Hi Jana, our four-axis palletizer can only set cartons down the way it picks them up, and customers now want some stood on end. I need a vacuum gripper head for it that takes cartons from above, adapts to their size and can turn one upright. We'd build about 12 a year to order in our own workshop. Customers' fitters look after them with hand tools, in cardboard dust, and nobody will grease a row of joints every week.

Loads go up to 20 kg, from small cartons of 250 x 180 mm to rows 800 mm long. For long ones the grip should reach out to at least 650 mm, and for short ones pull in to 380 mm or less, at any length between, in 2 s. The cartons we stand up are 450 to 550 mm long and 150 to 350 mm high. That takes a 90 degree turn in 4 s at most, true within 2 degrees. The wrist dislikes overhang, so the upright carton's middle must stay within 100 mm of the wrist axis, front to back. The carton has to touch the pallet before any rigid part of the gripper does. The hold should be at least twice the carton's weight, even upright with half the gripping area off the carton.

The robot flange is ISO 9409-1-100-6-M8 with a 40 mm hollow wrist for the lines. You get 6 bar air, 24 V and CANopen, and the cabinet has room for more control gear. The robot lifts at 0.5 g and swings at 0.7 g. Keep the gripper under 55 kg, and under 650 mm from the flange to the top of the carton. The pick-up lane is 500 mm wide between its guides. An emergency stop or power cut must not drop the carton or let it tip.

The designer's answer:

## What loads the head

The moving head weighs about 19 kg. With a 20 kg carton, the linkage carries 39 kg, or about 385 N at rest. Complete, I expect 47 kg, so the flange sees 67 kg x 1.5 g = 1 kN. Swinging adds 67 kg x 0.7 g x about 0.45 m = 210 N m, and the mass behind the wrist axis about 120 N m.

## Getting the upright carton under the wrist

| Option | At the brief's limits | Result |
|---|---|---|
| One hinge on the wrist axis, 60 mm above the deck | Upright, the cups stand 226 mm ahead; the middle of a 350 mm high carton is 400 mm out | Misses 100 mm |
| One hinge placed to give the right end position | Its axis falls 110 mm below the cup lips | Inside the carton |
| Four-bar: two arms of 317 mm, two links of 387 mm | Cup lips end 94 mm behind the wrist axis; carton middles lie between 19 mm behind and 81 mm ahead | Chosen |

The arms swing down and back under the frame, and the links let the head's rear edge sink. The cups then face forward.

## The price: a near dead centre when flat

Flat, the links' line passes only 19 mm from the front axle. The links therefore pull 385 N x 238 / 19 = 4.8 kN. That puts 440 N m on the arms. The screw acts 48 mm from the arm pivot, so it pulls 9.2 kN.

An air cylinder at 6 bar would need a 140 mm bore for this. I use a 32 x 5 ball screw. A 1 kW servo motor drives it through an 18:72 toothed belt:

- **Rated:** 3.2 N m x 4 x 2π / 5 mm x 0.87 = 14 kN. I estimate 11.7 kN with pivot friction.
- **Peak:** the driver is limited to 20 kN. I estimate 19.5 kN while the robot lifts and swings, which is too thin a margin. The motor's peak of 9.6 N m allows a higher limit, once belt, bearings and pins are shown to bear it.
- **Brake:** 4.5 N m x 4 x 2π / 5 mm = 22.6 kN.
- **Speed:** 244 mm of travel in 3 s averages 81 mm/s. The motor's limit of 6,000 rpm gives 125 mm/s.

In line with the screw, the motor would reach more than 500 mm behind the middle. It hangs below the screw instead, on a bearing block that swings in the cheeks. Two 7205 angular contact bearings hold the screw; their life and the belt's rating need confirming with the chosen makes.

Two stop screws in the cross bar rest on the head's rails and keep the linkage from passing over its dead centre. At 95 degrees the links land on the arms' front eyes.

## Pivots and plates

Screw and link forces run nearly parallel, so each arm pin carries (9.2 + 4.8) / 2 = 7 kN. On a 20 x 20 mm bush that is 18 MPa. The bushes are flanged bronze with graphite and run dry. The pin bends at its root with 7 kN x 10.25 mm, or about 92 MPa. At the screw's 19.5 kN both are about 2.1 times as high, 37 and 195 MPa before the notch effect at the root; bush wear and pin fatigue have to be worked out for that.

This load stands off the 8 mm cheek and tries to bend it sideways. A 10 mm spine welded inside gives 18 mm of steel, with five times the section modulus for the same width.

Between pivot and nut the arms have no window, since the stress there reverses at every tilt. Beside a window, even with corners of 10 mm radius, I estimate an amplitude of 181 MPa against a limit of 226. A margin of 1.25 is too little where a break drops the head, so this part is solid, for 0.25 kg more. It is still to be tested.

## Cups that spread

A central housing holds 18 cups. A carrier with six more slides out at each end. Between outer cup edges, the field grows from 334 to 736 mm.

Each carrier has its own 20 mm bore cylinder, which pulls 158 N at 6 bar. Two cylinders alone would settle at different lengths as friction varies, so two racks and a pinion tie them together. A closed-centre valve and a position sensor stop them at any length.

Fully open, half a carton and one carrier weigh on two 20 x 14 mm hollow shafts. The one nearer the middle takes about 130 N while the robot lifts, 261 mm from its outer bushing. The deflection stays under 1 mm.

The rear carrier's shafts stick out in front. The front carrier's are shorter, because their tips point down when the head is upright. Closed, rigid parts reach 198 mm behind the middle; a centred 450 mm carton reaches 225 mm.

The arms swing through the front carrier's path, so tilting is interlocked with "carriers closed".

## Vacuum that survives an open cup

With one common vacuum line, a single uncovered cup weakens all the others. Each carrier cup therefore has its own ejector, and each row of three central cups shares one. Valves switch them in pairs from the middle outward. The smallest group covers 194 x 142 mm.

With one side of the grip uncovered, fifteen 50 mm cups at 0.4 bar pull 1,180 N. With an assumed friction of 0.5 they hold 590 N upright, three times 20 kg at rest. With one end uncovered, every central row has an open cup, and only the six cups of one carrier hold fully. That leaves about 240 N upright, 1.2 times the weight. So each central cup needs its own ejector too: twelve cups then hold 12 x 78.5 N x 0.5 = 471 N against sliding, 2.4 times. A 350 mm high carton also peels: about the lowest lip, two rows resist 471 N x (25 + 95) mm = 57 N m, 1.6 times its 196 N x 175 mm = 34 N m, so the vacuum must be shown to pass 0.5 bar on real board. Room and air for thirty ejectors have to be worked out, and they may add 1 kg to the head at most, which uses up the drive's last 0.5 kN. The valves are normally open, so a power cut leaves the vacuum on.

## Pieces for twelve heads a year

Nothing here repays tooling. I still have to ask whether our workshop can harden, grind, hob and print, or must buy that in. Most pieces are cut from plate, sheet or bar.

| Pieces | Material | Process | What it asks of the shape |
|---|---|---|---|
| Cheeks, spines, arms, links, rails | S355 | Laser; pivot seats reamed | Flat plates; welded sets are reamed after welding |
| Top plate, ribs, lugs | 304 | Laser, bending, welding | Lug faces milled after welding |
| Carriers, struts, guards | 304, 2 mm | Laser, bending, welding | Inside radius of one thickness |
| Housing, pan, top box | 5052, 3 and 2 mm | Laser, bending, welded corners | 0.5 mm play a side where pieces overlap |
| Bearing, nut and bush blocks | 6061 | Milling | Bores along straight axes |
| Pins, axles | 420 | Turned, hardened, ground | Plain shoulders |
| Racks, pinion | C45, brass | Racks milled, pinion hobbed | Module 1 |
| Belt guard | PA12 | Powder printing | Thin hood |

Cups, ejectors, valves, cylinders, screw, motor, bearings, bushes, sensors and energy chain are bought.

## Lines

All lines end in one keyed coupling inside the flange. Its plug has a groove for the key: a key on the plug itself would reach 20.5 mm from the axis, 0.5 mm too far for the wrist. Three 8 mm hoses and three leads reach the head through an energy chain on the far side. The motor's cables run in a conduit on the near cheek. Slack loops on the deck allow for the carriers' travel.

## Building and servicing

1. Build the head: guides, cylinders, both carriers, then the pan with its cups.
2. Build the drive and tension its belt.
3. Close the arms and links round the drive, then push the cheeks on from the sides.
4. Dowel and bolt the top frame between the cheeks; fit the box and lines.
5. Screw the gripper to the robot from below.

Cups screw out singly. Worn pins in the cheeks press out from outside, and the box is wired through a hatch.

## Check against the brief

| Target | Verdict |
|---|---|
| 20 kg at 0.5 g lift, 0.7 g swing | Not shown: 19.5 of 20 kN, and the added ejectors take the rest; the driver's limit must rise before the test |
| Grip 380 mm or less to 650 mm or more | Met: 334 to 736 mm |
| Any length, in 2 s | To be tested; 201 mm at 200 mm/s takes about 1 s |
| Smallest carton 250 x 180 mm | Met: 194 x 142 mm group |
| 90 degrees in 4 s | To be tested; planned 3 s |
| Upright within 2 degrees | To be tested; the last 1.1 mm of travel turns the head 5 degrees, so pivot play and the cups' sag must be worked out first |
| Carton middle within 100 mm of the axis | Met: 81 mm at worst |
| Carton lands first | Met by 27 mm for rigid parts; soft lines stand out further |
| Twice the weight held with half the grip uncovered | Missed with one end uncovered, 1.2 times; with one side uncovered 3 times, to be tested on real board |
| Under 55 kg | Met by the sum of the pieces, 47.3 kg, with 7.7 kg left for the screw's brake and the other changes; over my own 41 kg budget |
| Under 650 mm high | Met: 563 mm |
| 500 mm lane | Met for rigid parts: 443 mm over the bolt heads; one soft hose bows out to about 245 mm from the middle, only 5 mm off the guide, and must be tied in closer |
| Flange and 40 mm wrist | Met: six M8 on a 100 mm circle, 63 mm spigot, 8 mm dowel; the plug in the wrist is 37.8 mm across |
| No drop or tip on a stop | Missed: in a power cut the carton falls once the air runs out, until the robot has the reserve and backup power; any stop also depends on a whole belt and on air from the robot's side |
| No weekly greasing | Pivots run dry; intervals for the screw and ball bushings to be tested |
| Hand tools, cardboard dust | Open: the pressed pins need a hand-screwed puller, and the ejectors need filters; neither is designed yet |
| 6 bar, 24 V, CANopen | Not enough for the tilt motor: its servo driver in the cabinet needs mains for 3 x 230 V, which is still to be confirmed |

The brake sits on the motor, so the head sinks if the belt breaks. The screw needs its own spring-applied brake, tripped as soon as the screw turns without the motor. Holding alone takes 19.5 kN x 5 mm / 2π = 15.5 N m; what stopping a falling head adds, and the brake's room and weight, are to be worked out. The ejectors need air all the time; an air failure calls for a reserve at the robot. Thirty 1 mm nozzles draw about 30 x 60 = 1,800 l of free air a minute, or 900 l of tank falling from 6 to 4 bar, so it can't wait for help after a power cut. The robot needs backup power to set the carton down at once, and the reserve's volume must be worked out for that time. Cartons can be stood up only with the carriers closed, and ones under 400 mm would have to be picked off centre.

The model that follows doesn't have these changes yet. The brake, ejectors, air reserve and backup power hold up its release, since a load could fall without them.

design.py (build123d, millimetres) builds the pieces and their assembly, and ends with product, the parts list, where each made piece names the folder of its shop programs. Its other words: bodies: what moves as one, the first standing still; joins: how the copies of a body hold; joints: a tree, each at 0 in the pose drawn; stops: copies that meet at the end of a range; loops: pins that close a linkage; couples: gears, screws, belts and cables; cables: drawn only; order: each copy with the way it comes from, and how far; show: about six seconds of the product at work; stands: false if it is held, hung or bolted down; mounted: what a wall, door or bench holds; part_of: the larger machine; yearly: how many are made in a year; spec: the ratings, loads, sizes and flows of such a product; drives: what moves each axis; tools: tool points with their payload; unit: two parts of one bought reducer or screw; tolerances: datums, sizes and fits that matter, by piece. Part 1 of 4:

FILE: design.py
"""Tilting vacuum gripper for a palletizing robot.

A ball screw swings two long arms, and with two links they turn the suction head from flat to upright.
The head is a central housing between two cup carriers that slide apart; housing and carriers are symmetric under a half turn.
Sizes are measured from the middle of the head's deck: x across, y to the rear, z up.
"""

from math import acos, atan2, cos, degrees, dist, pi, radians, sin, tan

from build123d import *


CLEAR = {3: 3.4, 4: 4.5, 5: 5.5, 6: 6.6, 8: 9, 10: 11}
RUNNING, PRESS, LEAD_IN = 0.05, 0.04, 0.5
PIVOT_PLAY, END_FLOAT = 0.08, 0.25  # journals are 20 d8; a bush closes to H8 when it is pressed in
G4, G4_PITCH, G4_CORE, G4_DEEP = 13.16, 1.337, 11.8, 12  # ISO 228 G1/4
G8, G8_PITCH, G8_CORE, G8_DEEP = 9.73, 0.907, 8.8, 9.5  # ISO 228 G1/8
COARSE = {3: 0.5, 4: 0.7, 5: 0.8, 6: 1, 8: 1.25, 10: 1.5, 16: 2}
SHORT_TAP, CAP_TAP, RACK_TAP, PLUG_TAP, COUPLING_TAP = 11, 13, 12, 10, 8

# Linkage: pivots as (y, z), and the inner faces of the plates
PLATE = 8
FRONT_AXLE, REAR_AXLE = (-238, 27), (-32, 51)
ARM_PIVOT, LINK_PIVOT, DRIVE_PIVOT = (51, 158), (347, 131), (281, 227)
RAIL_X, ARM_X, CHEEK_X = 44, 68, 90
ARM_LONG, ARM_SHORT, LINK_LONG = dist(FRONT_AXLE, ARM_PIVOT), 146, dist(REAR_AXLE, LINK_PIVOT)
EYE_R, ARM_HUB_R, ARM_TOP_R, LINK_WIDE = 20, 33, 26, 21
ARM_CORNER = 4
# start, half width, end, half width, radius there; none between pivot and nut, where the stress reverses at every tilt
ARM_WINDOWS = [(-286, 1.5, -199, 6, ARM_CORNER), (-152, 7, -35, 13, ARM_CORNER)]
DOUBLER_LONG = 62
JOURNAL, BUSH_D, BUSH_LONG, BUSH_COLLAR_D, BUSH_COLLAR = 20, 26, 17, 32, 3  # ISO 4379 form F
PIN_SPIGOT, PIN_LAND, PIN_RECESS, PIN_ROOT, PIN_TIP = 20, 26, 1.5, 0.8, 2.5
CLIP_D, CLIP_GROOVE, CLIP_GAP, CLIP_T = 29.4, 15, 12.6, 1.5  # DIN 6799
AXLE_D, AXLE_FLARE_D, AXLE_FLARE, AXLE_HALF = 20, 30, 14, ARM_X - PLATE + BUSH_LONG + END_FLOAT
FLARE_R = AXLE_FLARE ** 2 / (AXLE_FLARE_D - AXLE_D) + (AXLE_FLARE_D - AXLE_D) / 4
END_TAP, WASHER_D, WASHER, SPACER = 20, 30, 3, 4.5
BAR_AT, BAR_D, BAR_FLANGE_D, BAR_FLANGE, BAR_BOLT_R, BAR_BOLT_ANGLE, BAR_FLAT, BAR_FLAT_WIDE = -175, 20, 40, 10, 14, 6, 8, 14
STOP_SCREW = 40

# Rails on the deck
RAIL_LAND = 68  # the stop screws bear here
RAIL_EDGE = [(-118, RAIL_LAND, 0), (-100, RAIL_LAND, 0), (-40, 77, 60), (8, 77, 30), (100, 29, 12), (100, 0, 0), (-100, 0, 0), (-104, 4, 0)]
RAIL_WINDOWS = [[(-210, 19), (-163, 19), (-163, 43), (-210, 34)], [(-148, 21), (-103, 21), (-103, 54), (-148, 46)],
                [(-78, 11), (-57, 11), (-57, 58), (-78, 56)], [(2, 18), (89, 18), (89, 22), (2, 66)]]
RAIL_SCREWS, RAIL_THREAD, RAIL_TAP = (-84, -32, 28, 84), 4, 11

# Cheeks: two horns between concentric arcs, on a body that carries the three pivots
HORN_WIDE, HORN_TOP, HORN_BOLT_Z, HORN_BOLT_Y, FLANGE_Y = 30, 373, 359, 94, 4
FRONT_HORN, FRONT_HORN_R = (100, 326), 205
REAR_HORN, REAR_HORN_R = (213, 336), 130
TIE_BAR_Z, HUB_R = (309, 329), 27
CHEEK_TAIL = [(352, 108, 14), (374, 129, 10), (298, 259, 22), (236, 236, 40)]
CHEEK_WINDOW = [(174, 138, 8), (332, 131, 6), (289, 194, 8), (174, 156, 8)]
WINDOW_TIP, WINDOW_FOOT, WINDOW_CHAMFER, HUB_FILLET = (216, 210), (60, 155), 7, 10
CHAIN_SCREWS = [(-89, 316), (-72, 316)]
HORN_PIN, HORN_PIN_Z = 5, HORN_BOLT_Z - 10  # a dowel under the rim of each bolt

# Spine: a fork on the cheek's inner face, from the arm's pivot to the other two
SPINE, SPINE_BOSSES, SPINE_BLEND = 10, [(ARM_PIVOT, 22), (DRIVE_PIVOT, 22), (LINK_PIVOT, 19)], 4
SPINE_EDGE = [(38, 145), (72, 127, 40), (347, 113), (347, 127), (145, 135, 5), (145, 147, 5), (276, 196, 20), (292, 214), (272, 238), (232, 207, 60), (98, 160, 45), (57, 178)]

# Top frame and box
TOP_Z, TOP_T, TOP_HALF, TOP_REAR = 377, 4, 98, 113
LUG_T, LUG_HIGH, RIB_T, RIB_HIGH, RIB_X, RIB_Y, RIB_NOTCH = 10, 38, 4, 33, 31, 36, (38, 22)
TOP_WINDOW = (-98, -64, 20)  # the screw's tip passes here
ADAPTER_D, ADAPTER_HIGH, PASSAGE, ADAPTER_PILOT = 125, 16, 40, 50
ISO_CIRCLE, ISO_SPIGOT, ISO_SPIGOT_HIGH, ISO_PIN, ISO_PIN_DEEP = 100, 63, 5, 8, 10  # ISO 9409-1-100-6-M8
COUPLING_D, COUPLING_FLANGE, COUPLING_CIRCLE, COUPLING_Z = 56, 3, 48, (-8, 24)  # the lines end in a plug in the flange
HOSE_ENTRIES, ENTRY_DEEP = [(-9, 9), (-9, 0), (-9, -9)], 6
POWER_ENTRY, ENCODER_ENTRY, HOME_ENTRY, BUS_ENTRY = (11, -3), (11, 5), (7, 12), (7, -12)
BOX_HALF, BOX_FRONT, BOX_REAR, BOX_HIGH, BOX_T = 92, -248, -108, 51, 2
BOX_SCREWS, BOX_SCREW_Z, TAB_WIDE, TAB_HIGH = (-215, -124), 351, 22, 34
FOLD_PLAY = 0.5  # a side, where one folded piece slips over another
HATCH, LID, LID_SCREW = (144, 112), (160, 140), (50, 63)  # the box is wired from above
DIN_Y, DIN_SCREW_X, DIN_LONG, DIN_HIGH = -176, 72, 164, 7.5
BOARD_SIZE, BOARD_AT, BOARD_HOLE, BOARD_R, BOARD_T, STANDOFF = (70, 84), (42, -176), 4, 2, 1.6, 16
BUS_TERMINAL, NODE_TERMINAL, SPREAD_TERMINAL = (-4, 36), (-29, 14), (-29, -14)  # on the board
NODE_SIZE, NODE_X = (56, 64, 34), -32
GLANDS, GLAND_Z, BUS_GLAND_X, NODE_PORT_Z = (-188, -169, -150), 362, 45, 356  # in the far and the rear wall

# Tilt drive: (x, s, t) from its trunnions, s along the screw to the rear
SCREW_D, LEAD, SCREW_TIP, SCREW_TURNS, TILT_STROKE, TILT_STOP = 32, 5, -381, 65, 244.2, 245.3
BLOCK_HALF, BLOCK_S, BLOCK_T = 76, (-35, 25), (-39, 61)
BLOCK_BOLTS = [(side * 64, t) for t in (51, 22, -24) for side in (1, -1)]
BLOCK_BOLT_HOLE = 11  # the motor plate shifts 1.5 either way to tension the belt
BLOCK_POCKETS, POCKET_D, POCKET_DEEP = [(x, 45) for x in (-26, 0, 26)] + [(x, t) for x in (-40, 40) for t in (-22, 22)], 24, 38  # from the rear
TENSION_LUG, TENSION_AT, TENSION_GAP = (34, 15, 10), 59, 2
TENSION_SCREW, TENSION_FIXINGS = 9, (-3, -12)  # inward from the lug's middle
BEARING_D, BEARING_OD, BEARING_WIDE, BEARING_S, BLOCK_BORE, TRUNNION_SEAT = 25, 52, 15, -32, 44, 22  # 7205
LOCK_NUT = 9
CAP_D, CAP_T, CAP_BORE, CAP_CIRCLE, CAP_GAP = 92, 10, 33, 70, 0.3
NUT_D, NUT_FLANGE_D, NUT_FLANGE, NUT_FLATS, NUT_CIRCLE, NUT_LONG = 50, 80, 12, 62, 65, 56  # DIN 69051
NUT_BOLT_ANGLES = (0, 45, 135, 180, 225, 315)
YOKE_HALF, YOKE_HIGH, YOKE_T, YOKE_CROWN, YOKE_SHOULDER = 64.5, 33, 40, 30, 18
TRUNNION_D, TRUNNION_DEEP, NUT_TAP = 24, 26, 21
MOTOR_PLATE_T, MOTOR_T, MOTOR_SIDE, MOTOR_LONG, MOTOR_PILOT, MOTOR_CIRCLE = 12, -130.4, 80, 208, 70, 90  # the belt of 500 sets the centres
MOTOR_PLATE_EDGE = [(42, 63, 0), (42, 73, 2), (76, 73, 2), (76, -39, 6), (53, -60, 10), (53, -175, 6)]
BELT_PITCH, TEETH_SCREW, TEETH_MOTOR, BELT_WIDE, PULLEY_S, PULLEY_WIDE, STUB_D = 5, 72, 18, 15, 40, 21, 14  # HTD 5M
KEY, KEY_LONG = 5, 14
GUARD_R, GUARD_HIGH, GUARD_WALL, GUARD_SCREWS = (62.5, 26), 35, 2, [(side * x, t) for x, t in ((69, 0), (46, -94)) for side in (1, -1)]
SWITCH_S, SWITCH_T, SWITCH_SHELF, STRIP_T = -96, 34, 61, 2

# Head
HALF_WIDE, HEAD_HIGH, HOUSING_HALF, SEAM_Z, ALU = 215, 133, 100, -50, 3
SIDE_BOLTS, SIDE_BOLT_Z, EAR_HIGH, SKIRT_Z = (-79, 0, 79), -52, 12, -64
VENT_WIDE, VENT_Z, VENT_PITCH = 4, (-112, -70), 20
DECK_WINDOW, DECK_HOLES, DECK_HOLE_D = (170, 20, 122), [(70, 10), (-70, -10)], 20
CUP_D, CUP_HIGH, CUP_X, CUP_ROW, NIPPLE_HEX = 50, 28, (-186, -116, -46, 46, 116, 186), 72, 5
DECK_Z = HEAD_HIGH + NIPPLE_HEX + CUP_HIGH
VAC_BAR, VAC_BORE_Z, VAC_PORT_Y = (20, 180, 25), 16, 36
AXIS_Z, SHAFT_D, SHAFT_BORE, SHAFT_LONG, SHAFT_X = -26, 20, 14, 436, (137, -185)
REAR_REACH = 198  # closed, only soft lines stand out further behind the middle: upright, a carton of 400 lands first
SHAFT_THREAD, SHAFT_TAP, SHAFT_WASHER, SHAFT_EDGE = 16, 22, (17, 40, 6), 0.3
BLOCK_SIDE, BLOCK_LAP, BLOCK_GAP, BLOCK_BLEND, BLOCK_PATTERN, BLOCK_PIN = 35, 13, 1, 8, 26, 5
BUSHING_D, BUSHING_LONG, BUSHING_Y = 28, 30, 4  # the inner ones end this far from the middle
CYLINDER_X, CAP_OD, BARREL_D, NOSE_D, ROD_D, CYLINDER_CAPS = 98, 27, 21.3, 22, 8, 68  # ISO 6432
STROKES, ROD_ENDS, ROD_LONGS = (205, 270), (238, 231), (335, 350)  # for the front and the rear carrier
CLOSE, OPEN = -33, 168
MODULE, PINION_TEETH, RACK, BACKLASH, RACK_STOP = 1, 24, 10, 0.1, (18, 15, 5)
GUIDE, GUIDE_SLOT, GUIDE_SCREW_X, PINION_PIN = (62, 40, 37), (42.2, 10.2), 26, (8, 30)
PINION_Y = -8 * pi * MODULE  # eight teeth ahead of the middle, where the short rack still reaches it
BUFFER_X, BUFFER_D = (-55, 55), 16

# Carrier, as the front one stands
SHEET, WALL_Y, LIP_Y, LIP_HIGH, CARRIER_CUP_Y = 2, -153, -225, 19, -175
LIP_HOLES, LIP_HOLE_Z, ROD_TAB = (-205, -60, 60, 205), 11, (76, 126, -38)
STRUT_X, GUARD_WIDE, GUARD_DEEP, RACK_GUARD = 158, 31, 24, (-14, -52)
BULKHEAD, TOP_SLOT, TOP_HOLE, LEAD_HOLE_D = (-188, -190), (-171, -193, 7, 24), (149, -190), 12
WALL_HOLE = (-172, -76)
SEAL_RING, ELBOW_Z, ELBOW_REACH, EJECTOR_GAP, EJECTOR_HALF = 1.5, 28.5, 24, 5, 25
EJECTOR_TILTS = {-116: 205, -46: 205, 46: 5, 116: 14}
VALVE_SIZE, VALVE_Z, VALVE_SCREW = (104, 17, 30), -88, (41, 6)
VACUUM_SWITCH, SWITCH_DROP = (96, -72), 20

# Position sensor on the rear carrier, its flag, and what stands on the deck
SENSOR_X, SENSOR_Y, SENSOR_Z, SENSOR_FACE, SENSOR_CAP = (126, 156), (-241, 161), (4, 45), 3, 3
SENSOR_SCREWS, SENSOR_SLOT_Z, BRACKET_Y = (17, 119), 23, (6, 214)
SENSOR_FOOT, FOOT_WASHER = [(135, 171), (135, 205)], (5.3, 10, 1)  # washers set the bracket's gap over the deck
FLAG_X, FLAG_Y, FLAG_WIDE, FLAG_HIGH, FLAG_SCREWS = 120, 80, 18, 46, (76, 98)
POST_T = 3  # of the flag and the chain post
SPLITTER_AT, SPREAD_VALVE_AT, JUNCTION_AT = (-84, -62), (-92, 42), (-126, 22)

# Energy chain: runs of (links, turn at each)
CHAIN_X, CHAIN_START, CHAIN_PITCH, CHAIN_HIGH, CHAIN_WIDE, CHAIN_WALL, CHAIN_KNUCKLE = -134, (-58, 335.5), 30, 23, 48, 4, 12.5
CHAIN_RUNS = [(6, 0), (2, -4), (1, -5), (2, -8), (1, -10), (1, -11), (1, -12), (6, -14), (4, -9), (1, -4), (1, -3), (5, 0)]
CHAIN_BEND, CHAIN_PLAY = 46, 0.25  # at each link, one way; past this play, straight links butt on their back stops and carry themselves
CHAIN_SCREW_U, CHAIN_TAILS, CHAIN_SHELF_Y = ((22, 40), (30, 46)), (98, 54), (-118, -63)
CONDUIT_D, CONDUIT_BORE, CONDUIT_RIB = 18.5, 14, 4
TIE_ANGLES, NECK_TIE, NECK_WIDE, NECK_OFFSET = (191, 214, 233), 265.5, 43.4, -7.3
LEAD_TIE_ANGLE, LEAD_TIES, CONDUIT_DROP, LEAD_D = 261, (195, 240), 6.5, 4
NOOK_LIFT, NOOK_INSET, NOOK_ANGLES = 3, 9.5, range(235, 185, -9)  # the home switch's lead runs up between horn and conduit, inside their ties
TIE_T, SWITCH_TIE, SWITCH_TIE_WEB, HOSE_TIE_Y = 1.1, (9, -80), 6, -142
RAIL_TIE, RAIL_BAR, RAIL_SLOPE = (-128, 57.9), 16.6, 10
BIGHT_X, BIGHT_Y, BIGHT_Z = -200, (132, 172), 24  # slack in the rear carrier's hose and sensor lead, under the chain


def toward(point, angle, length):
    return point[0] + length * cos(radians(angle)), point[1] + length * sin(radians(angle))


def bearing_to(a, b):
    return degrees(atan2(b[1] - a[1], b[0] - a[0]))


ARM_ANGLE, LINK_ANGLE = bearing_to(FRONT_AXLE, ARM_PIVOT), bearing_to(REAR_AXLE, LINK_PIVOT)
NUT_PIVOT, BAR_CENTRE = toward(ARM_PIVOT, ARM_ANGLE, ARM_SHORT), toward(ARM_PIVOT, ARM_ANGLE, BAR_AT)
DRIVE_ANGLE, NUT_S = bearing_to(NUT_PIVOT, DRIVE_PIVOT), -dist(NUT_PIVOT, DRIVE_PIVOT)
FLANGE_TOP = TOP_Z + TOP_T + ADAPTER_HIGH + ISO_SPIGOT_HIGH
BOX_Y = (BOX_FRONT + BOX_REAR) / 2
PIN_SHOULDER, PIN_LONG = CHEEK_X - ARM_X - PLATE - BUSH_COLLAR - END_FLOAT, CHEEK_X - ARM_X - PLATE + BUSH_LONG
HORN_BOLTS = [FLANGE_Y - HORN_BOLT_Y, FLANGE_Y + HORN_BOLT_Y]
ISO_BOLTS = [toward((0, 0), angle, ISO_CIRCLE / 2) for angle in range(30, 360, 60)]
ISO_PIN_AT, ADAPTER_SCREWS = (ISO_CIRCLE / 2, 0), [toward((0, 0), angle, 55) for angle in (60, 240)]
COUPLING_SCREWS = [toward((0, 0), angle, COUPLING_CIRCLE / 2) for angle in range(0, 360, 120)]
LID_SCREWS = [(a * LID_SCREW[0], b * LID_SCREW[1]) for a in (-1, 1) for b in (-1, 1)]
TENSION_S, TENSION_T = BLOCK_S[1] - TENSION_LUG[1] / 2, BLOCK_T[1] + TENSION_GAP + TENSION_LUG[2] / 2
CAP_SCREWS = [toward((0, 0), angle, CAP_CIRCLE / 2) for angle in range(0, 360, 60)]
NUT_BOLTS = [toward((0, 0), angle, NUT_CIRCLE / 2) for angle in NUT_BOLT_ANGLES]
MOTOR_SCREWS = [toward((0, 0), angle, MOTOR_CIRCLE / 2) for angle in range(45, 360, 90)]
BLOCK_SCREWS = [(a * BLOCK_PATTERN / 2, b * BLOCK_PATTERN / 2) for a in (-1, 1) for b in (-1, 1)]
BOARD_SCREWS = [(a * (BOARD_SIZE[0] / 2 - BOARD_HOLE), b * (BOARD_SIZE[1] / 2 - BOARD_HOLE)) for a in (-1, 1) for b in (-1, 1)]
PITCH_R = MODULE * PINION_TEETH / 2
RACK_X, RACK_Z = PITCH_R - MODULE + RACK / 2, -ALU - GUIDE[2] + GUIDE_SLOT[1] / 2
RACK_STOP_Y = HOUSING_HALF + OPEN + RACK_STOP[0] / 2
RACK_ENDS = (REAR_REACH + CLOSE, RACK_STOP_Y + RACK_STOP[0] / 2)
SHAFT_LONGS = (REAR_REACH + CLOSE - WALL_Y, SHAFT_LONG)
NOSE_Y, INNER_WALL, FLOOR_Z, SKIRT_X = ALU - HOUSING_HALF, WALL_Y - SHEET, SHEET - HEAD_HIGH, HALF_WIDE - SHEET - FOLD_PLAY
BUFFER_LONG = -WALL_Y - HOUSING_HALF + CLOSE
CHAIN_JOINTS, CHAIN_ANGLES = [CHAIN_START], []
for count, turn in CHAIN_RUNS:
    for _ in range(count):
        CHAIN_ANGLES.append(turn + (CHAIN_ANGLES[-1] if CHAIN_ANGLES else 0))
        CHAIN_JOINTS.append(toward(CHAIN_JOINTS[-1], CHAIN_ANGLES[-1], CHAIN_PITCH))
CHAIN_END, CHAIN_HEADING = CHAIN_JOINTS[-1], CHAIN_ANGLES[-1]

UP, DOWN, RIGHT, LEFT, BACK, FRONT = (0, 0, 1), (0, 0, -1), (1, 0, 0), (-1, 0, 0), (0, 1, 0), (0, -1, 0)
ON, UNDER = (Align.CENTER, Align.CENTER, Align.MIN), (Align.CENTER, Align.CENTER, Align.MAX)
CUT = Mode.SUBTRACT


def at(point, up=UP, along=None):
    """A place whose z points along up."""
    return Location(Plane(origin=point, z_dir=up, x_dir=along))


def outline(corners, plane=Plane.XY):
    """A sketch through corners (u, v), or (u, v, radius) where they are rounded."""
    with BuildSketch(plane) as sketch:
        points = [c[:2] for c in corners]
        turn = sum(a[0] * b[1] - a[1] * b[0] for a, b in zip(points, points[1:] + points[:1]))
        Polygon(*(points if turn > 0 else points[::-1]), align=None)
        for u, v, radius in (c for c in corners if len(c) > 2 and c[2]):
            fillet(sketch.vertices().sort_by_distance((u, v, 0))[0], radius)
    return sketch.sketch


def hull(*circles):
    """A sketch drawn tight round circles (u, radius) that stand in a row."""
    with BuildSketch() as sketch:
        for (a, ra), (b, rb) in zip(circles, circles[1:]):
            lean = degrees(acos((ra - rb) / (b - a)))
            Polygon(toward((a, 0), -lean, ra), toward((b, 0), -lean, rb), toward((b, 0), lean, rb), toward((a, 0), lean, ra), align=None)
        for u, radius in circles:
            with Locations((u, 0)):
                Circle(radius)
    return sketch.sketch


def folded(middle, thick, plane):
    """The section of a bent sheet along its middle line; the inside radius is one thickness."""
    angles = [bearing_to(a, b) for a, b in zip(middle, middle[1:])]
    sides = [[], []]
    for point, before, after in zip(middle, angles[:1] + angles, angles + angles[-1:]):
        turn = (after - before + 180) % 360 - 180
        for side, way in zip(sides, (1, -1)):
            corner = toward(point, before + turn / 2 + 90 * way, thick / 2 / cos(radians(turn / 2)))
            side.append((*corner, 0 if not turn else thick if turn * way > 0 else 2 * thick))
    return outline(sides[0] + sides[1][::-1], plane)


def tray(half_x, half_y, high_x, high_y, thick):
    """A sheet folded up on four sides from z = 0. The walls at x lap the others. The corners are welded up; the beads are left out"""
    mid, bend, relief, gap = thick / 2, 2 * thick, 3 * thick, 0.3
    with BuildPart() as part:
        extrude(folded([(mid - half_x, high_x), (mid - half_x, mid), (half_x - mid, mid), (half_x - mid, high_x)], thick, Plane.XZ), half_y - bend, both=True)
        extrude(folded([(mid - half_y, high_y), (mid - half_y, mid), (half_y - mid, mid), (half_y - mid, high_y)], thick, Plane.YZ), half_x - bend, both=True)
        with Locations((half_x - mid, 0, relief), (mid - half_x, 0, relief)):
            Box(thick, 2 * half_y, min(high_x, high_y) - relief, align=ON)
        with Locations((0, half_y - mid, relief), (0, mid - half_y, relief)):
            Box(2 * (half_x - thick - gap), thick, high_y - relief, align=ON)
    return part.part


def turned(points):
    """The half section (radius, z) of a round piece."""
    return outline(points, Plane.XZ)


def drill(points, d, deep, up=UP, tip=False):
    """Holes in the piece being built, from points on a face that looks along up."""
    with Locations(*[at(p, up) for p in points]):
        Cylinder(d / 2, deep, align=UNDER, mode=CUT)
        if tip:
            with Locations((0, 0, -deep)):
                Cone(0, d / 2, 0.3 * d, align=UNDER, mode=CUT)


def seat(points, d, deep, up=UP, through=True):
    """Reamed or bored holes, with a lead-in at each mouth."""
    drill(points, d, deep, up)
    with Locations(*[at(p, up) for p in points]):
        Cone(d / 2, d / 2 + LEAD_IN, LEAD_IN, align=UNDER, mode=CUT)
        if through:
            with Locations((0, 0, -deep)):
                Cone(d / 2 + LEAD_IN, d / 2, LEAD_IN, align=ON, mode=CUT)


def dowel_seat(points, d, deep, up=UP):
    """Blind: the dowel stops where the reamer does."""
    drill(points, d - 0.2, deep + 1, up, tip=True)
    seat(points, d, deep, up, through=False)


def tap(points, d, deep, up=UP, pitch=None):
    """Blind threads, drilled three pitches deeper."""
    pitch = pitch or COARSE[d]
    drill(points, d - pitch, deep + 3 * pitch, up, tip=True)
    drill(points, d, deep, up)


def countersink(points, d, deep, up=UP):
    """Clearance holes for ISO 10642 heads."""
    drill(points, CLEAR[d], deep, up)
    with Locations(*[at(p, up) for p in points]):
        Cone(d / 2, 1.12 * d, 0.62 * d, align=UNDER, mode=CUT)


def hexagon(flats, z=0):
    with BuildSketch(Plane.XY.offset(z)) as sketch:
        RegularPolygon(flats / 2, 6, major_radius=False)
    return sketch.sketch


# ---------------------------------------------------------------- frame

def make_cheek(chain_holes=False):
    front, rear = FRONT_HORN[0] - FRONT_HORN_R, REAR_HORN[0] - REAR_HORN_R
    heel, window_heel = toward(FRONT_HORN, 262, FRONT_HORN_R), toward(FRONT_HORN, 238, FRONT_HORN_R - HORN_WIDE)
    with BuildPart() as part:
        with BuildSketch() as plan:
            with BuildLine():
                RadiusArc((front, FRONT_HORN[1]), heel, -FRONT_HORN_R)
                Polyline(heel, *[c[:2] for c in CHEEK_TAIL], (REAR_HORN[0], REAR_HORN[1] - REAR_HORN_R + HORN_WIDE))
                RadiusArc((REAR_HORN[0], REAR_HORN[1] - REAR_HORN_R + HORN_WIDE), (rear + HORN_WIDE, REAR_HORN[1]), REAR_HORN_R - HORN_WIDE)
                Polyline((rear + HORN_WIDE, REAR_HORN[1]), (rear + HORN_WIDE, HORN_TOP), (rear, HORN_TOP), (rear, TIE_BAR_Z[1]),
                         (front + HORN_WIDE, TIE_BAR_Z[1]), (front + HORN_WIDE, HORN_TOP), (front, HORN_TOP), (front, FRONT_HORN[1]))
            make_face()
            for y, z, radius in CHEEK_TAIL:
                fillet(plan.vertices().sort_by_distance((y, z, 0))[0], radius)
            fillet(plan.vertices().filter_by_position(Axis.Y, HORN_TOP - 1, HORN_TOP + 1), 10)
            fillet(plan.vertices().filter_by_position(Axis.Y, TIE_BAR_Z[1] - 1, TIE_BAR_Z[1] + 1), 6)
        extrude(amount=PLATE)
        with BuildSketch() as window:
            with Locations(FRONT_HORN):
                Circle(FRONT_HORN_R - HORN_WIDE)
            with Locations(REAR_HORN):
                Circle(REAR_HORN_R, mode=CUT)
            Polygon((front, TIE_BAR_Z[0]), (front, window_heel[1]), window_heel, (ARM_PIVOT[0], ARM_PIVOT[1] + HUB_R - 2), WINDOW_FOOT, WINDOW_TIP,
                    (WINDOW_TIP[0], TIE_BAR_Z[0]), align=None, mode=Mode.INTERSECT)
            with Locations(ARM_PIVOT):
                Circle(HUB_R, mode=CUT)
            chamfer(window.vertices().sort_by_distance((front, TIE_BAR_Z[0], 0))[0], WINDOW_CHAMFER)
            fillet([v for v in window.vertices() if v.X > 0 and v.Y > TIE_BAR_Z[0] - 1 or v.X > REAR_HORN[0] - HORN_WIDE], 4)
            fillet(window.vertices().sort_by_distance((ARM_PIVOT[0] + HUB_R, ARM_PIVOT[1], 0))[0], HUB_FILLET)
        extrude(amount=PLATE, mode=CUT)
        extrude(outline(CHEEK_WINDOW), PLATE, mode=CUT)
        seat([(*p, PLATE) for p in (ARM_PIVOT, LINK_PIVOT, DRIVE_PIVOT)], PIN_SPIGOT, PLATE)
        drill([(y, HORN_BOLT_Z, PLATE) for y in HORN_BOLTS], CLEAR[10], PLATE)
        drill([(y, HORN_PIN_Z, PLATE) for y in HORN_BOLTS], HORN_PIN, PLATE)
        if chain_holes:
            drill([(*p, PLATE) for p in CHAIN_SCREWS], 4, PLATE)
    return part.part


def make_near_cheek():
    return make_cheek()


def make_far_cheek():
    return make_cheek(chain_holes=True)


def make_spine():
    with BuildPart() as part:
        with BuildSketch() as plan:
            add(outline(SPINE_EDGE))
            for centre, radius in SPINE_BOSSES:
                with Locations(centre):
                    Circle(radius)
            fillet([v for v in plan.vertices() if any(abs(dist((v.X, v.Y), centre) - radius) < 0.01 for centre, radius in SPINE_BOSSES)], SPINE_BLEND)
        extrude(amount=SPINE)
        seat([(*centre, SPINE) for centre, _ in SPINE_BOSSES], PIN_LAND, SPINE)
    return part.part


def journal_section(land, shoulder, tip, stock):
    """From the rim of a pin's land to its tip; stock is left on the ground faces."""
    journal = (JOURNAL - PIVOT_PLAY) / 2 + stock
    return [((land + PRESS) / 2 + stock, shoulder + stock), (journal, shoulder + stock, PIN_ROOT - stock), (journal, tip - 1 - stock), (journal - 1 - stock, tip), (0, tip)]


def pin_section(spigot, tip, stock=0):
    """z = 0 stops on the cheek. The spigot is pressed into the cheek and the land into the spine; the bush's collar runs on the land's face."""
    stub, land = (PIN_SPIGOT + PRESS) / 2 + stock, (PIN_LAND + PRESS) / 2 + stock
    return [(0, -spigot), (stub - 0.5 - stock, -spigot), (stub, 1 + 2 * stock - spigot), (stub, -stock, LEAD_IN - stock), (land - 0.5 - 1.5 * stock, -stock),
            (land, 1 + 2 * stock), *journal_section(PIN_LAND, PIN_SHOULDER, tip, stock)]


def make_arm_pin():
    with BuildPart() as part:
        revolve(turned(pin_section(PLATE, PIN_LONG)), Axis.Z)
    return part.part


CLIP_Z, CLIP_SLOT = PIN_LONG + END_FLOAT, CLIP_T + 0.05
CLIP_END = CLIP_Z + CLIP_T + PIN_TIP


def make_cheek_pin():
    with BuildPart() as part:
        revolve(turned(pin_section(PLATE - PIN_RECESS, CLIP_END)), Axis.Z)
        revolve(turned([(r, z) for r, zs in ((CLIP_GROOVE / 2, (CLIP_Z, CLIP_Z + CLIP_SLOT)), (JOURNAL, (CLIP_Z + CLIP_SLOT, CLIP_Z))) for z in zs]), Axis.Z, mode=CUT)
    return part.part


def make_top_plate():
    tab_x = BOX_HALF - BOX_T - FOLD_PLAY - TOP_T / 2
    root, notch = tab_x - 2 * TOP_T, TAB_WIDE / 2 + TOP_T
    front, rear = BOX_SCREWS
    half = [(BOX_HALF, BOX_FRONT, 2), (BOX_HALF, front - notch), (root, front - notch), (root, front + notch), (BOX_HALF, front + notch),
            (BOX_HALF, rear - notch), (root, rear - notch), (root, rear + notch), (TOP_HALF, rear + notch, 2), (TOP_HALF, TOP_REAR, 6)]
    with BuildPart() as part:
        extrude(outline(half + [(-c[0], *c[1:]) for c in half[::-1]]), TOP_T)
        tabs = [(-tab_x, -TAB_HIGH), (-tab_x, TOP_T / 2), (tab_x, TOP_T / 2), (tab_x, -TAB_HIGH)]
        for y in BOX_SCREWS:
            extrude(folded(tabs, TOP_T, Plane.XZ.offset(-y)), TAB_WIDE / 2, both=True)
        drill([(HALF_WIDE, y, BOX_SCREW_Z - TOP_Z) for y in BOX_SCREWS], 4, 2 * HALF_WIDE, RIGHT)
        drill([(0, FLANGE_Y, TOP_T)], ADAPTER_PILOT + 0.3, TOP_T)
        drill([(x, FLANGE_Y + y, TOP_T) for x, y in ISO_BOLTS], CLEAR[8], TOP_T)
        drill([(x, FLANGE_Y + y, TOP_T) for x, y in ADAPTER_SCREWS], CLEAR[5], TOP_T)
        y0, y1, x = TOP_WINDOW
        extrude(outline([(-x, y0, 6), (x, y0, 6), (x, y1, 6), (-x, y1, 6)]), TOP_T, mode=CUT)
        with BuildSketch():
            with Locations((0, BOX_Y)):
                RectangleRounded(*HATCH, 8)
        extrude(amount=TOP_T, mode=CUT)
        drill([(x, BOX_Y + y, TOP_T) for x, y in LID_SCREWS], 4, TOP_T)
    return part.part


def make_box_lid():
    with BuildPart() as part:
        with BuildSketch():
            RectangleRounded(*LID, 6)
            with Locations(*LID_SCREWS):
                Circle(CLEAR[4] / 2, mode=CUT)
        extrude(amount=BOX_T)
    return part.part


def make_rib():
    end = (CHEEK_X - LUG_T - 1.4, HORN_BOLT_Y - 13)
    with BuildPart() as part:
        extrude(folded([(end[0], -end[1]), (RIB_X, -RIB_Y), (RIB_X, RIB_Y), end], RIB_T, Plane.XY), -RIB_HIGH)
        with Locations((RIB_X, 0, 0)):  # the lines leave the flange through this notch
            Box(2 * RIB_T, *RIB_NOTCH, align=UNDER, mode=CUT)
    return part.part


def make_lug(thick=LUG_T):
    half = HORN_WIDE / 2
    with BuildPart() as part:
        extrude(outline([(-half, -LUG_HIGH, 8), (half, -LUG_HIGH, 8), (half, 0), (-half, 0)]), thick)
        drill([(0, HORN_BOLT_Z - TOP_Z, thick)], 10, thick)
        drill([(0, HORN_PIN_Z - TOP_Z, thick)], HORN_PIN, thick)
    return part.part


def adapter_section():
    bore, pilot, rim, spigot, top = PASSAGE / 2, ADAPTER_PILOT / 2, ADAPTER_D / 2, (ISO_SPIGOT - 0.03) / 2, ADAPTER_HIGH + ISO_SPIGOT_HIGH
    recess, floor = COUPLING_D / 2, top - COUPLING_FLANGE
    return [(bore + 1, 1 - TOP_T), (pilot - 0.5, 1 - TOP_T), (pilot, 1.5 - TOP_T), (pilot, 0), (rim, 0), (rim, ADAPTER_HIGH - 1), (rim - 1, ADAPTER_HIGH),
            (spigot, ADAPTER_HIGH), (spigot, top - 1), (spigot - 1, top), (recess + LEAD_IN, top), (recess, top - LEAD_IN), (recess, floor),
            (bore + LEAD_IN, floor), (bore, floor - LEAD_IN), (bore, 2 - TOP_T)]


def make_flange_adapter():
    with BuildPart() as part:
        revolve(turned(adapter_section()), Axis.Z)
        drill([(*p, ADAPTER_HIGH) for p in ISO_BOLTS], CLEAR[8], ADAPTER_HIGH)
        dowel_seat([(*ISO_PIN_AT, ADAPTER_HIGH)], ISO_PIN, ISO_PIN_DEEP)
        drill([(*p, ADAPTER_HIGH) for p in ADAPTER_SCREWS], 5, ADAPTER_HIGH)
        tap([(*p, ADAPTER_HIGH + ISO_SPIGOT_HIGH - COUPLING_FLANGE) for p in COUPLING_SCREWS], 3, COUPLING_TAP)
    return part.part


def make_top_box():
    middle, floor = BOX_Y, TOP_Z - BOX_HIGH
    with BuildPart() as part:
        add(tray(BOX_HALF, (BOX_REAR - BOX_FRONT) / 2, BOX_HIGH, BOX_HIGH, BOX_T))
        drill([(BOX_HALF, y - middle, BOX_SCREW_Z - floor) for y in BOX_SCREWS], CLEAR[4], 2 * BOX_HALF, RIGHT)
        drill([(-BOX_HALF, y - middle, GLAND_Z - floor) for y in GLANDS], 12.3, BOX_T, LEFT)
        drill([(BUS_GLAND_X, BOX_REAR - middle, GLAND_Z - floor)], 12.3, BOX_T, BACK)
        drill([(side * DIN_SCREW_X, DIN_Y - middle, BOX_T) for side in (1, -1)], CLEAR[5], BOX_T)
        drill([(BOARD_AT[0] + x, BOARD_AT[1] + y - middle, BOX_T) for x, y in BOARD_SCREWS], 4.2, BOX_T)
    return part.part


def make_board():
    with BuildPart() as part:
        with BuildSketch():
            RectangleRounded(*BOARD_SIZE, BOARD_R)
            with Locations(*BOARD_SCREWS):
                Circle(3.2 / 2, mode=CUT)
        extrude(amount=BOARD_T)
    return part.part


def make_chain_shelf():
    x, top, (y0, y1) = -CHEEK_X - PLATE, CHAIN_START[1] - CHAIN_HIGH / 2, CHAIN_SHELF_Y
    section = [(x - SHEET / 2, CHAIN_SCREWS[0][1] - 10), (x - SHEET / 2, top - SHEET / 2), (CHAIN_X - CHAIN_WIDE / 2, top - SHEET / 2)]
    with BuildPart() as part:
        extrude(folded(section, SHEET, Plane.XZ.offset(-y1)), y1 - y0)
        drill([(x, *p) for p in CHAIN_SCREWS], CLEAR[4], SHEET, RIGHT)
        drill([(CHAIN_X, CHAIN_START[0] - u, top) for u in CHAIN_SCREW_U[0]], CLEAR[5], SHEET)
    return part.part


# ---------------------------------------------------------------- linkage

def bar_bolts(angle):
    return [toward((0, 0), angle + half_turn, BAR_BOLT_R) for half_turn in (0, 180)]


def arm_plan():
    return hull((-ARM_LONG, EYE_R), (0, ARM_HUB_R), (ARM_SHORT, ARM_TOP_R))


def arm_window(start, narrow, end, wide, radius):
    first = min(0.9 * narrow, ARM_CORNER)
    return outline([(start, -narrow, first), (end, -wide, radius), (end, wide, radius), (start, narrow, first)])


def make_arm():
    with BuildPart() as part:
        extrude(arm_plan(), PLATE)
        for window in ARM_WINDOWS:
            extrude(arm_window(*window), PLATE, mode=CUT)
        seat([(u, 0, PLATE) for u in (-ARM_LONG, 0, ARM_SHORT)], BUSH_D, PLATE)
        drill([(BAR_AT + u, v, PLATE) for u, v in bar_bolts(BAR_BOLT_ANGLE - ARM_ANGLE)], CLEAR[6], PLATE)
    return part.part


def make_doubler():
    end = DOUBLER_LONG - ARM_LONG
    with BuildPart() as part:
        extrude(arm_plan(), PLATE)
        split(bisect_by=Plane.YZ.offset(end), keep=Keep.BOTTOM)
        extrude(arm_window(*ARM_WINDOWS[0]), PLATE, mode=CUT)
        seat([(-ARM_LONG, 0, PLATE)], BUSH_D, PLATE)
    return part.part


def make_link():
    with BuildPart() as part:
        with BuildSketch() as plan:
            with Locations((0, 0), (LINK_LONG, 0)):
                Circle(EYE_R)
            Rectangle(LINK_LONG, LINK_WIDE, align=(Align.MIN, Align.CENTER))
            fillet([v for v in plan.vertices() if abs(abs(v.Y) - LINK_WIDE / 2) < 0.01], 16)
        extrude(amount=PLATE)
        seat([(0, 0, PLATE), (LINK_LONG, 0, PLATE)], BUSH_D, PLATE)
    return part.part


def make_eye_ring():
    with BuildPart() as part:
        Cylinder(EYE_R, PLATE, align=ON)
        seat([(0, 0, PLATE)], BUSH_D, PLATE)
    return part.part


def cross_bar_section():
    """From the middle to one end."""
    neck = ARM_X - BAR_FLANGE
    return [(BAR_D / 2, 0), (BAR_D / 2, neck), (BAR_FLANGE_D / 2 - 0.5, neck), (BAR_FLANGE_D / 2, neck + 0.5), (BAR_FLANGE_D / 2, ARM_X), (0, ARM_X)]


def make_cross_bar():
    half, stops = cross_bar_section()[1:], (RAIL_X + PLATE / 2, -RAIL_X - PLATE / 2)
    with BuildPart() as part:
        revolve(turned(half + [(r, -z) for r, z in half[::-1]]), Axis.Z)
        with Locations(*[(0, BAR_FLAT + BAR_D / 2, z) for z in stops]):  # flats for the lock nuts
            Box(BAR_D, BAR_D, BAR_FLAT_WIDE, mode=CUT)
        drill([(0, BAR_D, z) for z in stops], 6, 2 * BAR_D, BACK)
        drill([(*p, z) for p in bar_bolts(BAR_BOLT_ANGLE) for z in (ARM_X, BAR_FLANGE - ARM_X)], 6, BAR_FLANGE)
    return part.part


def make_rail():
    lean = bearing_to(FRONT_AXLE, RAIL_EDGE[0]) + degrees(acos(EYE_R / dist(FRONT_AXLE, RAIL_EDGE[0][:2])))
    with BuildPart() as part:
        extrude(outline([toward(FRONT_AXLE, lean, EYE_R), *RAIL_EDGE, toward(FRONT_AXLE, -91, EYE_R)]), PLATE)
        with Locations(FRONT_AXLE):
            Cylinder(EYE_R, PLATE, align=ON)
        for window in RAIL_WINDOWS:
            extrude(outline([(*p, 2 if len({q[1] for q in window}) == 3 and p[0] > 80 else 4) for p in window]), PLATE, mode=CUT)
        seat([(*p, PLATE) for p in (FRONT_AXLE, REAR_AXLE)], JOURNAL, PLATE)
        tap([(y, 0, PLATE / 2) for y in RAIL_SCREWS], RAIL_THREAD, RAIL_TAP, FRONT)
    return part.part


def axle_section(stock=0):
    """From the flare to one end: shoulder, press seat for the rail, journal; stock is left on the ground faces."""
    tight, journal, rail = (JOURNAL + PRESS) / 2 + stock, (JOURNAL - PIVOT_PLAY) / 2 + stock, RAIL_X + PLATE
    return [(AXLE_FLARE_D / 2, RAIL_X - 2), (AXLE_FLARE_D / 2, RAIL_X + stock), (tight, RAIL_X + stock, LEAD_IN - stock), (tight, rail - 1), (journal, rail),
            (journal, AXLE_HALF - 1 - stock), (journal - 1 - stock, AXLE_HALF), (0, AXLE_HALF)]


def make_axle():
    root, section = (AXLE_D / 2, RAIL_X - 2 - AXLE_FLARE), axle_section()
    with BuildPart() as part:
        with BuildSketch(Plane.XZ) as half:
            with BuildLine():
                Polyline((0, AXLE_HALF), (0, 0), (AXLE_D / 2, 0), root)
                RadiusArc(root, section[0], FLARE_R)
                Polyline(*[corner[:2] for corner in section])
            make_face()
            fillet(half.vertices().sort_by_distance((*section[2][:2], 0))[0], section[2][2])
        revolve(axis=Axis.Z)
        tap([(0, 0, AXLE_HALF)], 8, END_TAP)
        mirror(about=Plane.XY)
    return part.part


# ---------------------------------------------------------------- tilt drive

def make_bearing_block():
    (s0, s1), (t0, t1) = BLOCK_S, BLOCK_T
    with BuildPart() as part:
        with Locations((0, (s0 + s1) / 2, t0)):
            Box(2 * BLOCK_HALF, s1 - s0, t1 - t0, align=ON)
        seat([(0, s0, 0)], BEARING_OD, BEARING_S + 2 * BEARING_WIDE - s0, FRONT, through=False)
        drill([(0, s0, 0)], BLOCK_BORE, s1 - s0, FRONT)
        drill([(x, s0, t) for x, t in BLOCK_BOLTS], BLOCK_BOLT_HOLE, s1 - s0, FRONT)
        tap([(x, s0, t) for x, t in CAP_SCREWS], 6, CAP_TAP, FRONT)
        drill([(x, s1, t) for x, t in BLOCK_POCKETS], POCKET_D, POCKET_DEEP, BACK)
        tap([(side * (TENSION_AT - TENSION_SCREW), TENSION_S, t1) for side in (1, -1)], 5, RACK_TAP)
        for way in (RIGHT, LEFT):
            seat([(way[0] * BLOCK_HALF, 0, 0)], BUSH_D, TRUNNION_SEAT, way, through=False)
    return part.part


def cap_section():
    """z = 0 bears on the bearing's outer ring; the flange stands just off the block."""
    spigot, rim, neck = (BEARING_OD - 0.1) / 2, CAP_D / 2, BEARING_S - BLOCK_S[0] + CAP_GAP
    return [(BLOCK_BORE / 2, 0), (spigot - 0.5, 0), (spigot, 0.5), (spigot, neck), (rim, neck), (rim, neck + CAP_T - 1), (rim - 1, neck + CAP_T),
            (CAP_BORE / 2, neck + CAP_T), (CAP_BORE / 2, 2), (BLOCK_BORE / 2, 2)]


def make_bearing_cap():
    top = BEARING_S - BLOCK_S[0] + CAP_GAP + CAP_T
    with BuildPart() as part:
        revolve(turned(cap_section()), Axis.Z)
        drill([(*p, top) for p in CAP_SCREWS], CLEAR[6], CAP_T)
    return part.part


def yoke_outline():
    quarter = [(YOKE_HALF, YOKE_SHOULDER), (YOKE_CROWN, YOKE_HIGH)]
    half = quarter + [(-x, t) for x, t in quarter[::-1]]
    return half + [(-x, -t) for x, t in half]


def make_nut_block():
    with BuildPart() as part:
        extrude(outline(yoke_outline()), YOKE_T / 2, both=True)
        seat([(0, 0, YOKE_T / 2)], NUT_D, YOKE_T)
        tap([(*p, YOKE_T / 2) for p in NUT_BOLTS], 8, NUT_TAP)
        for way in (RIGHT, LEFT):
            seat([(way[0] * YOKE_HALF, 0, 0)], TRUNNION_D, TRUNNION_DEEP, way, through=False)
    return part.part


def trunnion_section(stock=0):
    """z = 0 is the block's face. The bush's collar stands before the land, so the pin can't walk out."""
    tight, shoulder = (TRUNNION_D + PRESS) / 2 + stock, ARM_X - BUSH_COLLAR - END_FLOAT - YOKE_HALF
    return [(0, -TRUNNION_DEEP), (tight - 0.5 - stock, -TRUNNION_DEEP), (tight, 1 + 2 * stock - TRUNNION_DEEP),
            *journal_section(TRUNNION_D, shoulder, ARM_X + BUSH_LONG - YOKE_HALF, stock)]


def make_trunnion_pin():
    with BuildPart() as part:
        revolve(turned(trunnion_section()), Axis.Z)
    return part.part


def make_motor_plate():
    with BuildPart() as part:
        extrude(outline(MOTOR_PLATE_EDGE + [(-c[0], *c[1:]) for c in MOTOR_PLATE_EDGE[::-1]]), MOTOR_PLATE_T)
        drill([(0, 0, MOTOR_PLATE_T)], BLOCK_BORE, MOTOR_PLATE_T)
        drill([(0, MOTOR_T, MOTOR_PLATE_T)], MOTOR_PILOT + 0.6, MOTOR_PLATE_T)
        drill([(*p, MOTOR_PLATE_T) for p in BLOCK_BOLTS], 8, MOTOR_PLATE_T)
        drill([(x, MOTOR_T + t, MOTOR_PLATE_T) for x, t in MOTOR_SCREWS], 5, MOTOR_PLATE_T)
        drill([(*p, MOTOR_PLATE_T) for p in GUARD_SCREWS], 4, MOTOR_PLATE_T)
        drill([(*p, MOTOR_PLATE_T) for p in lug_screws()], CLEAR[4], MOTOR_PLATE_T)
    return part.part


def lug_screws():
    return [(side * (TENSION_AT - u), TENSION_T) for side in (1, -1) for u in TENSION_FIXINGS]


def make_tension_lug():
    """It stands out from the motor plate over the bearing block; its screw draws the plate down and tightens the belt. x points inward; it fits either way up."""
    _, deep, high = TENSION_LUG
    with BuildPart() as part:
        Box(*TENSION_LUG)
        for way in (UP, DOWN):
            countersink([(TENSION_SCREW, 0, way[2] * high / 2)], 5, high, way)
        tap([(u, deep / 2, 0) for u in TENSION_FIXINGS], 4, PLUG_TAP, BACK)
    return part.part


def make_belt_guard():
    """Along x from the screw's axis to the motor's."""
    big, small = GUARD_R
    with BuildPart() as part:
        extrude(hull((0, big), (-MOTOR_T, small)), GUARD_HIGH)
        fillet(part.edges().group_by(Axis.Z)[-1], 4)
        for x, t in GUARD_SCREWS:
            with BuildSketch():
                with Locations((-t, x - 7 * x / abs(x))):
                    SlotCenterToCenter(14, 11, rotation=90)
            extrude(amount=4)
        extrude(hull((0, big - GUARD_WALL), (-MOTOR_T, small - GUARD_WALL)), GUARD_HIGH - GUARD_WALL, mode=CUT)
        drill([(-t, x, 4) for x, t in GUARD_SCREWS], CLEAR[4], 4)
    return part.part


def make_switch_bracket():
    face, low, half = BLOCK_S[0], BLOCK_BOLTS[0][1] - 9, 15
    mid, top = STRIP_T / 2, SWITCH_SHELF - 3 * STRIP_T
    with BuildPart() as part:
        ear = [(half + 2, top), (half + 2, BLOCK_T[1] - 1), (BLOCK_HALF - 2, BLOCK_T[1] - 1, 2), (BLOCK_HALF - 2, low, 2)]
        extrude(outline(ear + [(-c[0], *c[1:]) for c in ear[::-1]], Plane.XZ.offset(-face)), STRIP_T)
        extrude(folded([(face - mid, low), (face - mid, SWITCH_SHELF - mid), (SWITCH_S - 11, SWITCH_SHELF - mid)], STRIP_T, Plane.YZ), half, both=True)
        drill([(0, face, 0)], CAP_D + 2, STRIP_T, BACK)
        drill([(x, face, t) for x, t in BLOCK_BOLTS[:2]], CLEAR[8], STRIP_T, BACK)
        drill([(0, SWITCH_S, SWITCH_SHELF)], CLEAR[8], STRIP_T)
        with Locations(*[(SWITCH_TIE[0], SWITCH_TIE[1] + side * (SWITCH_TIE_WEB + 3) / 2, SWITCH_SHELF) for side in (1, -1)]):
            Box(4, 3, STRIP_T, align=UNDER, mode=CUT)
    return part.part


# ---------------------------------------------------------------- head

def half_turn(points):
    return [(-p[0], -p[1], *p[2:]) for p in points]


def deck_screws():
    """The clearance holes of the deck: (x, y, thread)."""
    rails = [(side * (RAIL_X + PLATE / 2), y, RAIL_THREAD) for side in (1, -1) for y in RAIL_SCREWS]
    return rails + [(x, y, 5) for x, y in guide_screws(PINION_Y) + post_screws()] + [(x, y, 4) for x, y in flag_screws() + unit_screws()]


def guide_screws(y=0):
    return [(side * GUIDE_SCREW_X, y) for side in (1, -1)]

def post_shelf(u, depth=0):
    """(y, z) on the chain post's shelf, u ahead of the chain's last pin."""
    return toward(toward(CHAIN_END, CHAIN_HEADING, u), CHAIN_HEADING + 90, CHAIN_HIGH / 2 + depth)


POST_KNEE = post_shelf(16, POST_T / 2)


def post_screws():
    return [(CHAIN_X + side * 14, POST_KNEE[0] + 16) for side in (1, -1)]


def flag_screws():
    return [(x, FLAG_Y) for x in FLAG_SCREWS]


def unit_screws():
    return [(x + side * dx, y + side * dy) for (x, y), dx, dy in ((SPLITTER_AT, 14, 0), (SPREAD_VALVE_AT, 0, 24), (JUNCTION_AT, 0, 40)) for side in (1, -1)]


def block_screws():
    """(x, z) on the front wall: the screws of the near bush block."""
    return [(SHAFT_X[0] + dx, AXIS_Z + dz) for dx, dz in BLOCK_SCREWS]


def block_pins():
    """(x, z) on the front wall: the dowels that carry the other end of the far bush block."""
    return [(SHAFT_X[1] + dx, AXIS_Z + dz) for dx, dz in BLOCK_SCREWS if dz < 0]


def make_housing():
    half_x, wall = SKIRT_X, -SEAM_Z - 0.5
    with BuildPart() as part:
        add(tray(half_x, HOUSING_HALF, wall, wall, ALU), rotation=(180, 0, 0))
        with Locations((half_x - ALU / 2, 0, -wall), (ALU / 2 - half_x, 0, -wall)):
            Box(ALU, 2 * (HOUSING_HALF - 2 * ALU), -SKIRT_Z - wall, align=UNDER)
        drill([(half_x, y, SIDE_BOLT_Z) for y in SIDE_BOLTS], 8.7, 2 * half_x, RIGHT)
        for side, way in ((1, FRONT), (-1, BACK)):
            y = -side * HOUSING_HALF
            drill([(side * flip * x, y, AXIS_Z) for x in SHAFT_X for flip in (1, -1)], SHAFT_D + 6, ALU, way)
            drill([(side * x, y, z) for x, z in block_screws()], CLEAR[5], ALU, way)
            drill([(side * x, y, z) for x, z in block_pins()], BLOCK_PIN + 0.1, ALU, way)
            drill([(side * CYLINDER_X, y, AXIS_Z)], NOSE_D + 0.3, ALU, way)
            drill([(-side * CYLINDER_X, y, AXIS_Z)], CAP_OD + 0.6, ALU, way)
            drill([(x, y, AXIS_Z) for x in BUFFER_X], CLEAR[5], ALU, way)
            with Locations(*[(x, y + side * ALU / 2, RACK_Z) for x in (RACK_X, -RACK_X)]):
                Box(RACK + 2, ALU, RACK + 2, mode=CUT)
            with Locations((side * DECK_WINDOW[0], 0, 0)):
                Box(*DECK_WINDOW[1:], ALU, align=UNDER, mode=CUT)
        with Locations((RACK_X, HOUSING_HALF - ALU / 2, RACK_Z)):  # the short rack's tip leaves this hole and finds it again
            Box(RACK + 6, ALU, RACK + 6, mode=CUT)
        drill([(*p, 0) for p in DECK_HOLES], DECK_HOLE_D, ALU)
        for x, y, thread in deck_screws():
            drill([(x, y, 0)], CLEAR[thread], ALU)
    return part.part


def valve_screws():
    return [(side * VALVE_SCREW[0], VALVE_Z + VALVE_SCREW[1]) for side in (1, -1)]


def switch_screws():
    return [(VACUUM_SWITCH[0], VACUUM_SWITCH[1] + dz) for dz in (6, 18)]


def make_pan():
    """Its sides slip over the housing's skirts."""
    high, (low, top) = HEAD_HIGH + SEAM_Z, VENT_Z
    vent = lambda count: [(k - (count - 1) / 2) * VENT_PITCH for k in range(count)]
    with BuildPart() as part:
        add(tray(HALF_WIDE, HOUSING_HALF, high, high, SHEET))
        for x in (HALF_WIDE - SHEET, -HALF_WIDE):
            for y in SIDE_BOLTS:
                extrude(outline([(y - 21, high), (y + 21, high), (y + 11, high + EAR_HIGH, 6), (y - 11, high + EAR_HIGH, 6)], Plane.YZ.offset(x)), SHEET)
        drill([(HALF_WIDE, y, HEAD_HIGH + SIDE_BOLT_Z) for y in SIDE_BOLTS], CLEAR[6], 2 * HALF_WIDE, RIGHT)
        for plane, places, reach in ((Plane.YZ, vent(10), HALF_WIDE), (Plane.XZ, [x for x in vent(20) if abs(x) > CUP_X[-2]], HOUSING_HALF)):
            with BuildSketch(plane):
                with Locations(*[(u, HEAD_HIGH + (low + top) / 2) for u in places]):
                    SlotOverall(top - low, VENT_WIDE, rotation=90)
            extrude(amount=reach, both=True, mode=CUT)
        for side in (1, -1):  # for the cylinders' tubes
            with Locations((-side * CYLINDER_X, -side * HOUSING_HALF, high)):
                Box(10, 2 * SHEET, 9, align=UNDER, mode=CUT)
        drill([(x, -HOUSING_HALF, HEAD_HIGH + z) for x, z in valve_screws()], CLEAR[4], SHEET, FRONT)
        drill([(-x, -HOUSING_HALF, HEAD_HIGH + z - SWITCH_DROP) for x, z in switch_screws()], CLEAR[3], SHEET, FRONT)
        drill([(x, y, SHEET) for x in CUP_X for y in (-CUP_ROW, 0, CUP_ROW)], 13.5, SHEET)
    return part.part


def make_vacuum_bar():
    wide, long, high = VAC_BAR
    with BuildPart() as part:
        Box(*VAC_BAR, align=ON)
        drill([(0, long / 2, VAC_BORE_Z)], 8.5, long, BACK)
        for way in (BACK, FRONT):
            drill([(0, way[1] * long / 2, VAC_BORE_Z)], 10, PLUG_TAP, way)
        drill([(0, y, 0) for y in (-CUP_ROW, 0, CUP_ROW)], G4_CORE, VAC_BORE_Z, DOWN)
        drill([(0, y, 0) for y in (-CUP_ROW, 0, CUP_ROW)], G4, G4_DEEP, DOWN)
        drill([(0, VAC_PORT_Y, high)], G8_CORE, high - VAC_BORE_Z + 2)
        drill([(0, VAC_PORT_Y, high)], G8, G8_DEEP)
    return part.part


def bush_block_outline():
    """Two bars side by side, each from one wall to just past the middle."""
    half, inner, outer, wall = BLOCK_SIDE / 2, SHAFT_X[0], -SHAFT_X[1], -NOSE_Y
    return [(inner - half, -wall), (inner + half, -wall), (inner + half, -BLOCK_LAP, BLOCK_BLEND), (outer + half, -BLOCK_LAP), (outer + half, wall - BLOCK_GAP),
            (outer - half, wall - BLOCK_GAP), (outer - half, BLOCK_LAP, BLOCK_BLEND), (inner - half, BLOCK_LAP)]


def make_bush_block():
    """It guides one shaft of each carrier and spans the housing: screwed to one wall, dowelled in the other. Holes aim the shafts, and no fold does."""
    rear = -NOSE_Y - BLOCK_GAP
    with BuildPart() as part:
        extrude(outline(bush_block_outline()), BLOCK_SIDE / 2, both=True)
        seat([(SHAFT_X[0], NOSE_Y, 0)], BUSHING_D, BLOCK_LAP - NOSE_Y, FRONT, through=False)
        seat([(-SHAFT_X[1], rear, 0)], BUSHING_D, BLOCK_LAP + rear, BACK, through=False)
        tap([(x, NOSE_Y, z - AXIS_Z) for x, z in block_screws()], 5, SHORT_TAP, FRONT)
        dowel_seat([(-x, rear, z - AXIS_Z) for x, z in block_pins()], BLOCK_PIN, SHORT_TAP, BACK)
    return part.part


def shaft_section(long):
    outer, bore = (SHAFT_D - 0.02) / 2, SHAFT_BORE / 2
    return [(bore, 0), (outer - SHAFT_EDGE, 0), (outer, SHAFT_EDGE), (outer, long - 1), (outer - 1, long), (bore, long)]


def make_guide_shaft(long=SHAFT_LONGS[1]):
    with BuildPart() as part:
        revolve(turned(shaft_section(long)), Axis.Z)
        drill([(0, 0, 0)], SHAFT_THREAD, SHAFT_TAP, DOWN)  # the bore is the thread's core size
    return part.part


def make_short_shaft():
    return make_guide_shaft(SHAFT_LONGS[0])


def rack_gaps(end):
    """Where the tooth gaps lie along a rack; the head's middle is at 0."""
    pitch = pi * MODULE
    return [k * pitch for k in range(-round(75 / pitch), int((min(end, RACK_STOP_Y - 8) - 2) / pitch))]
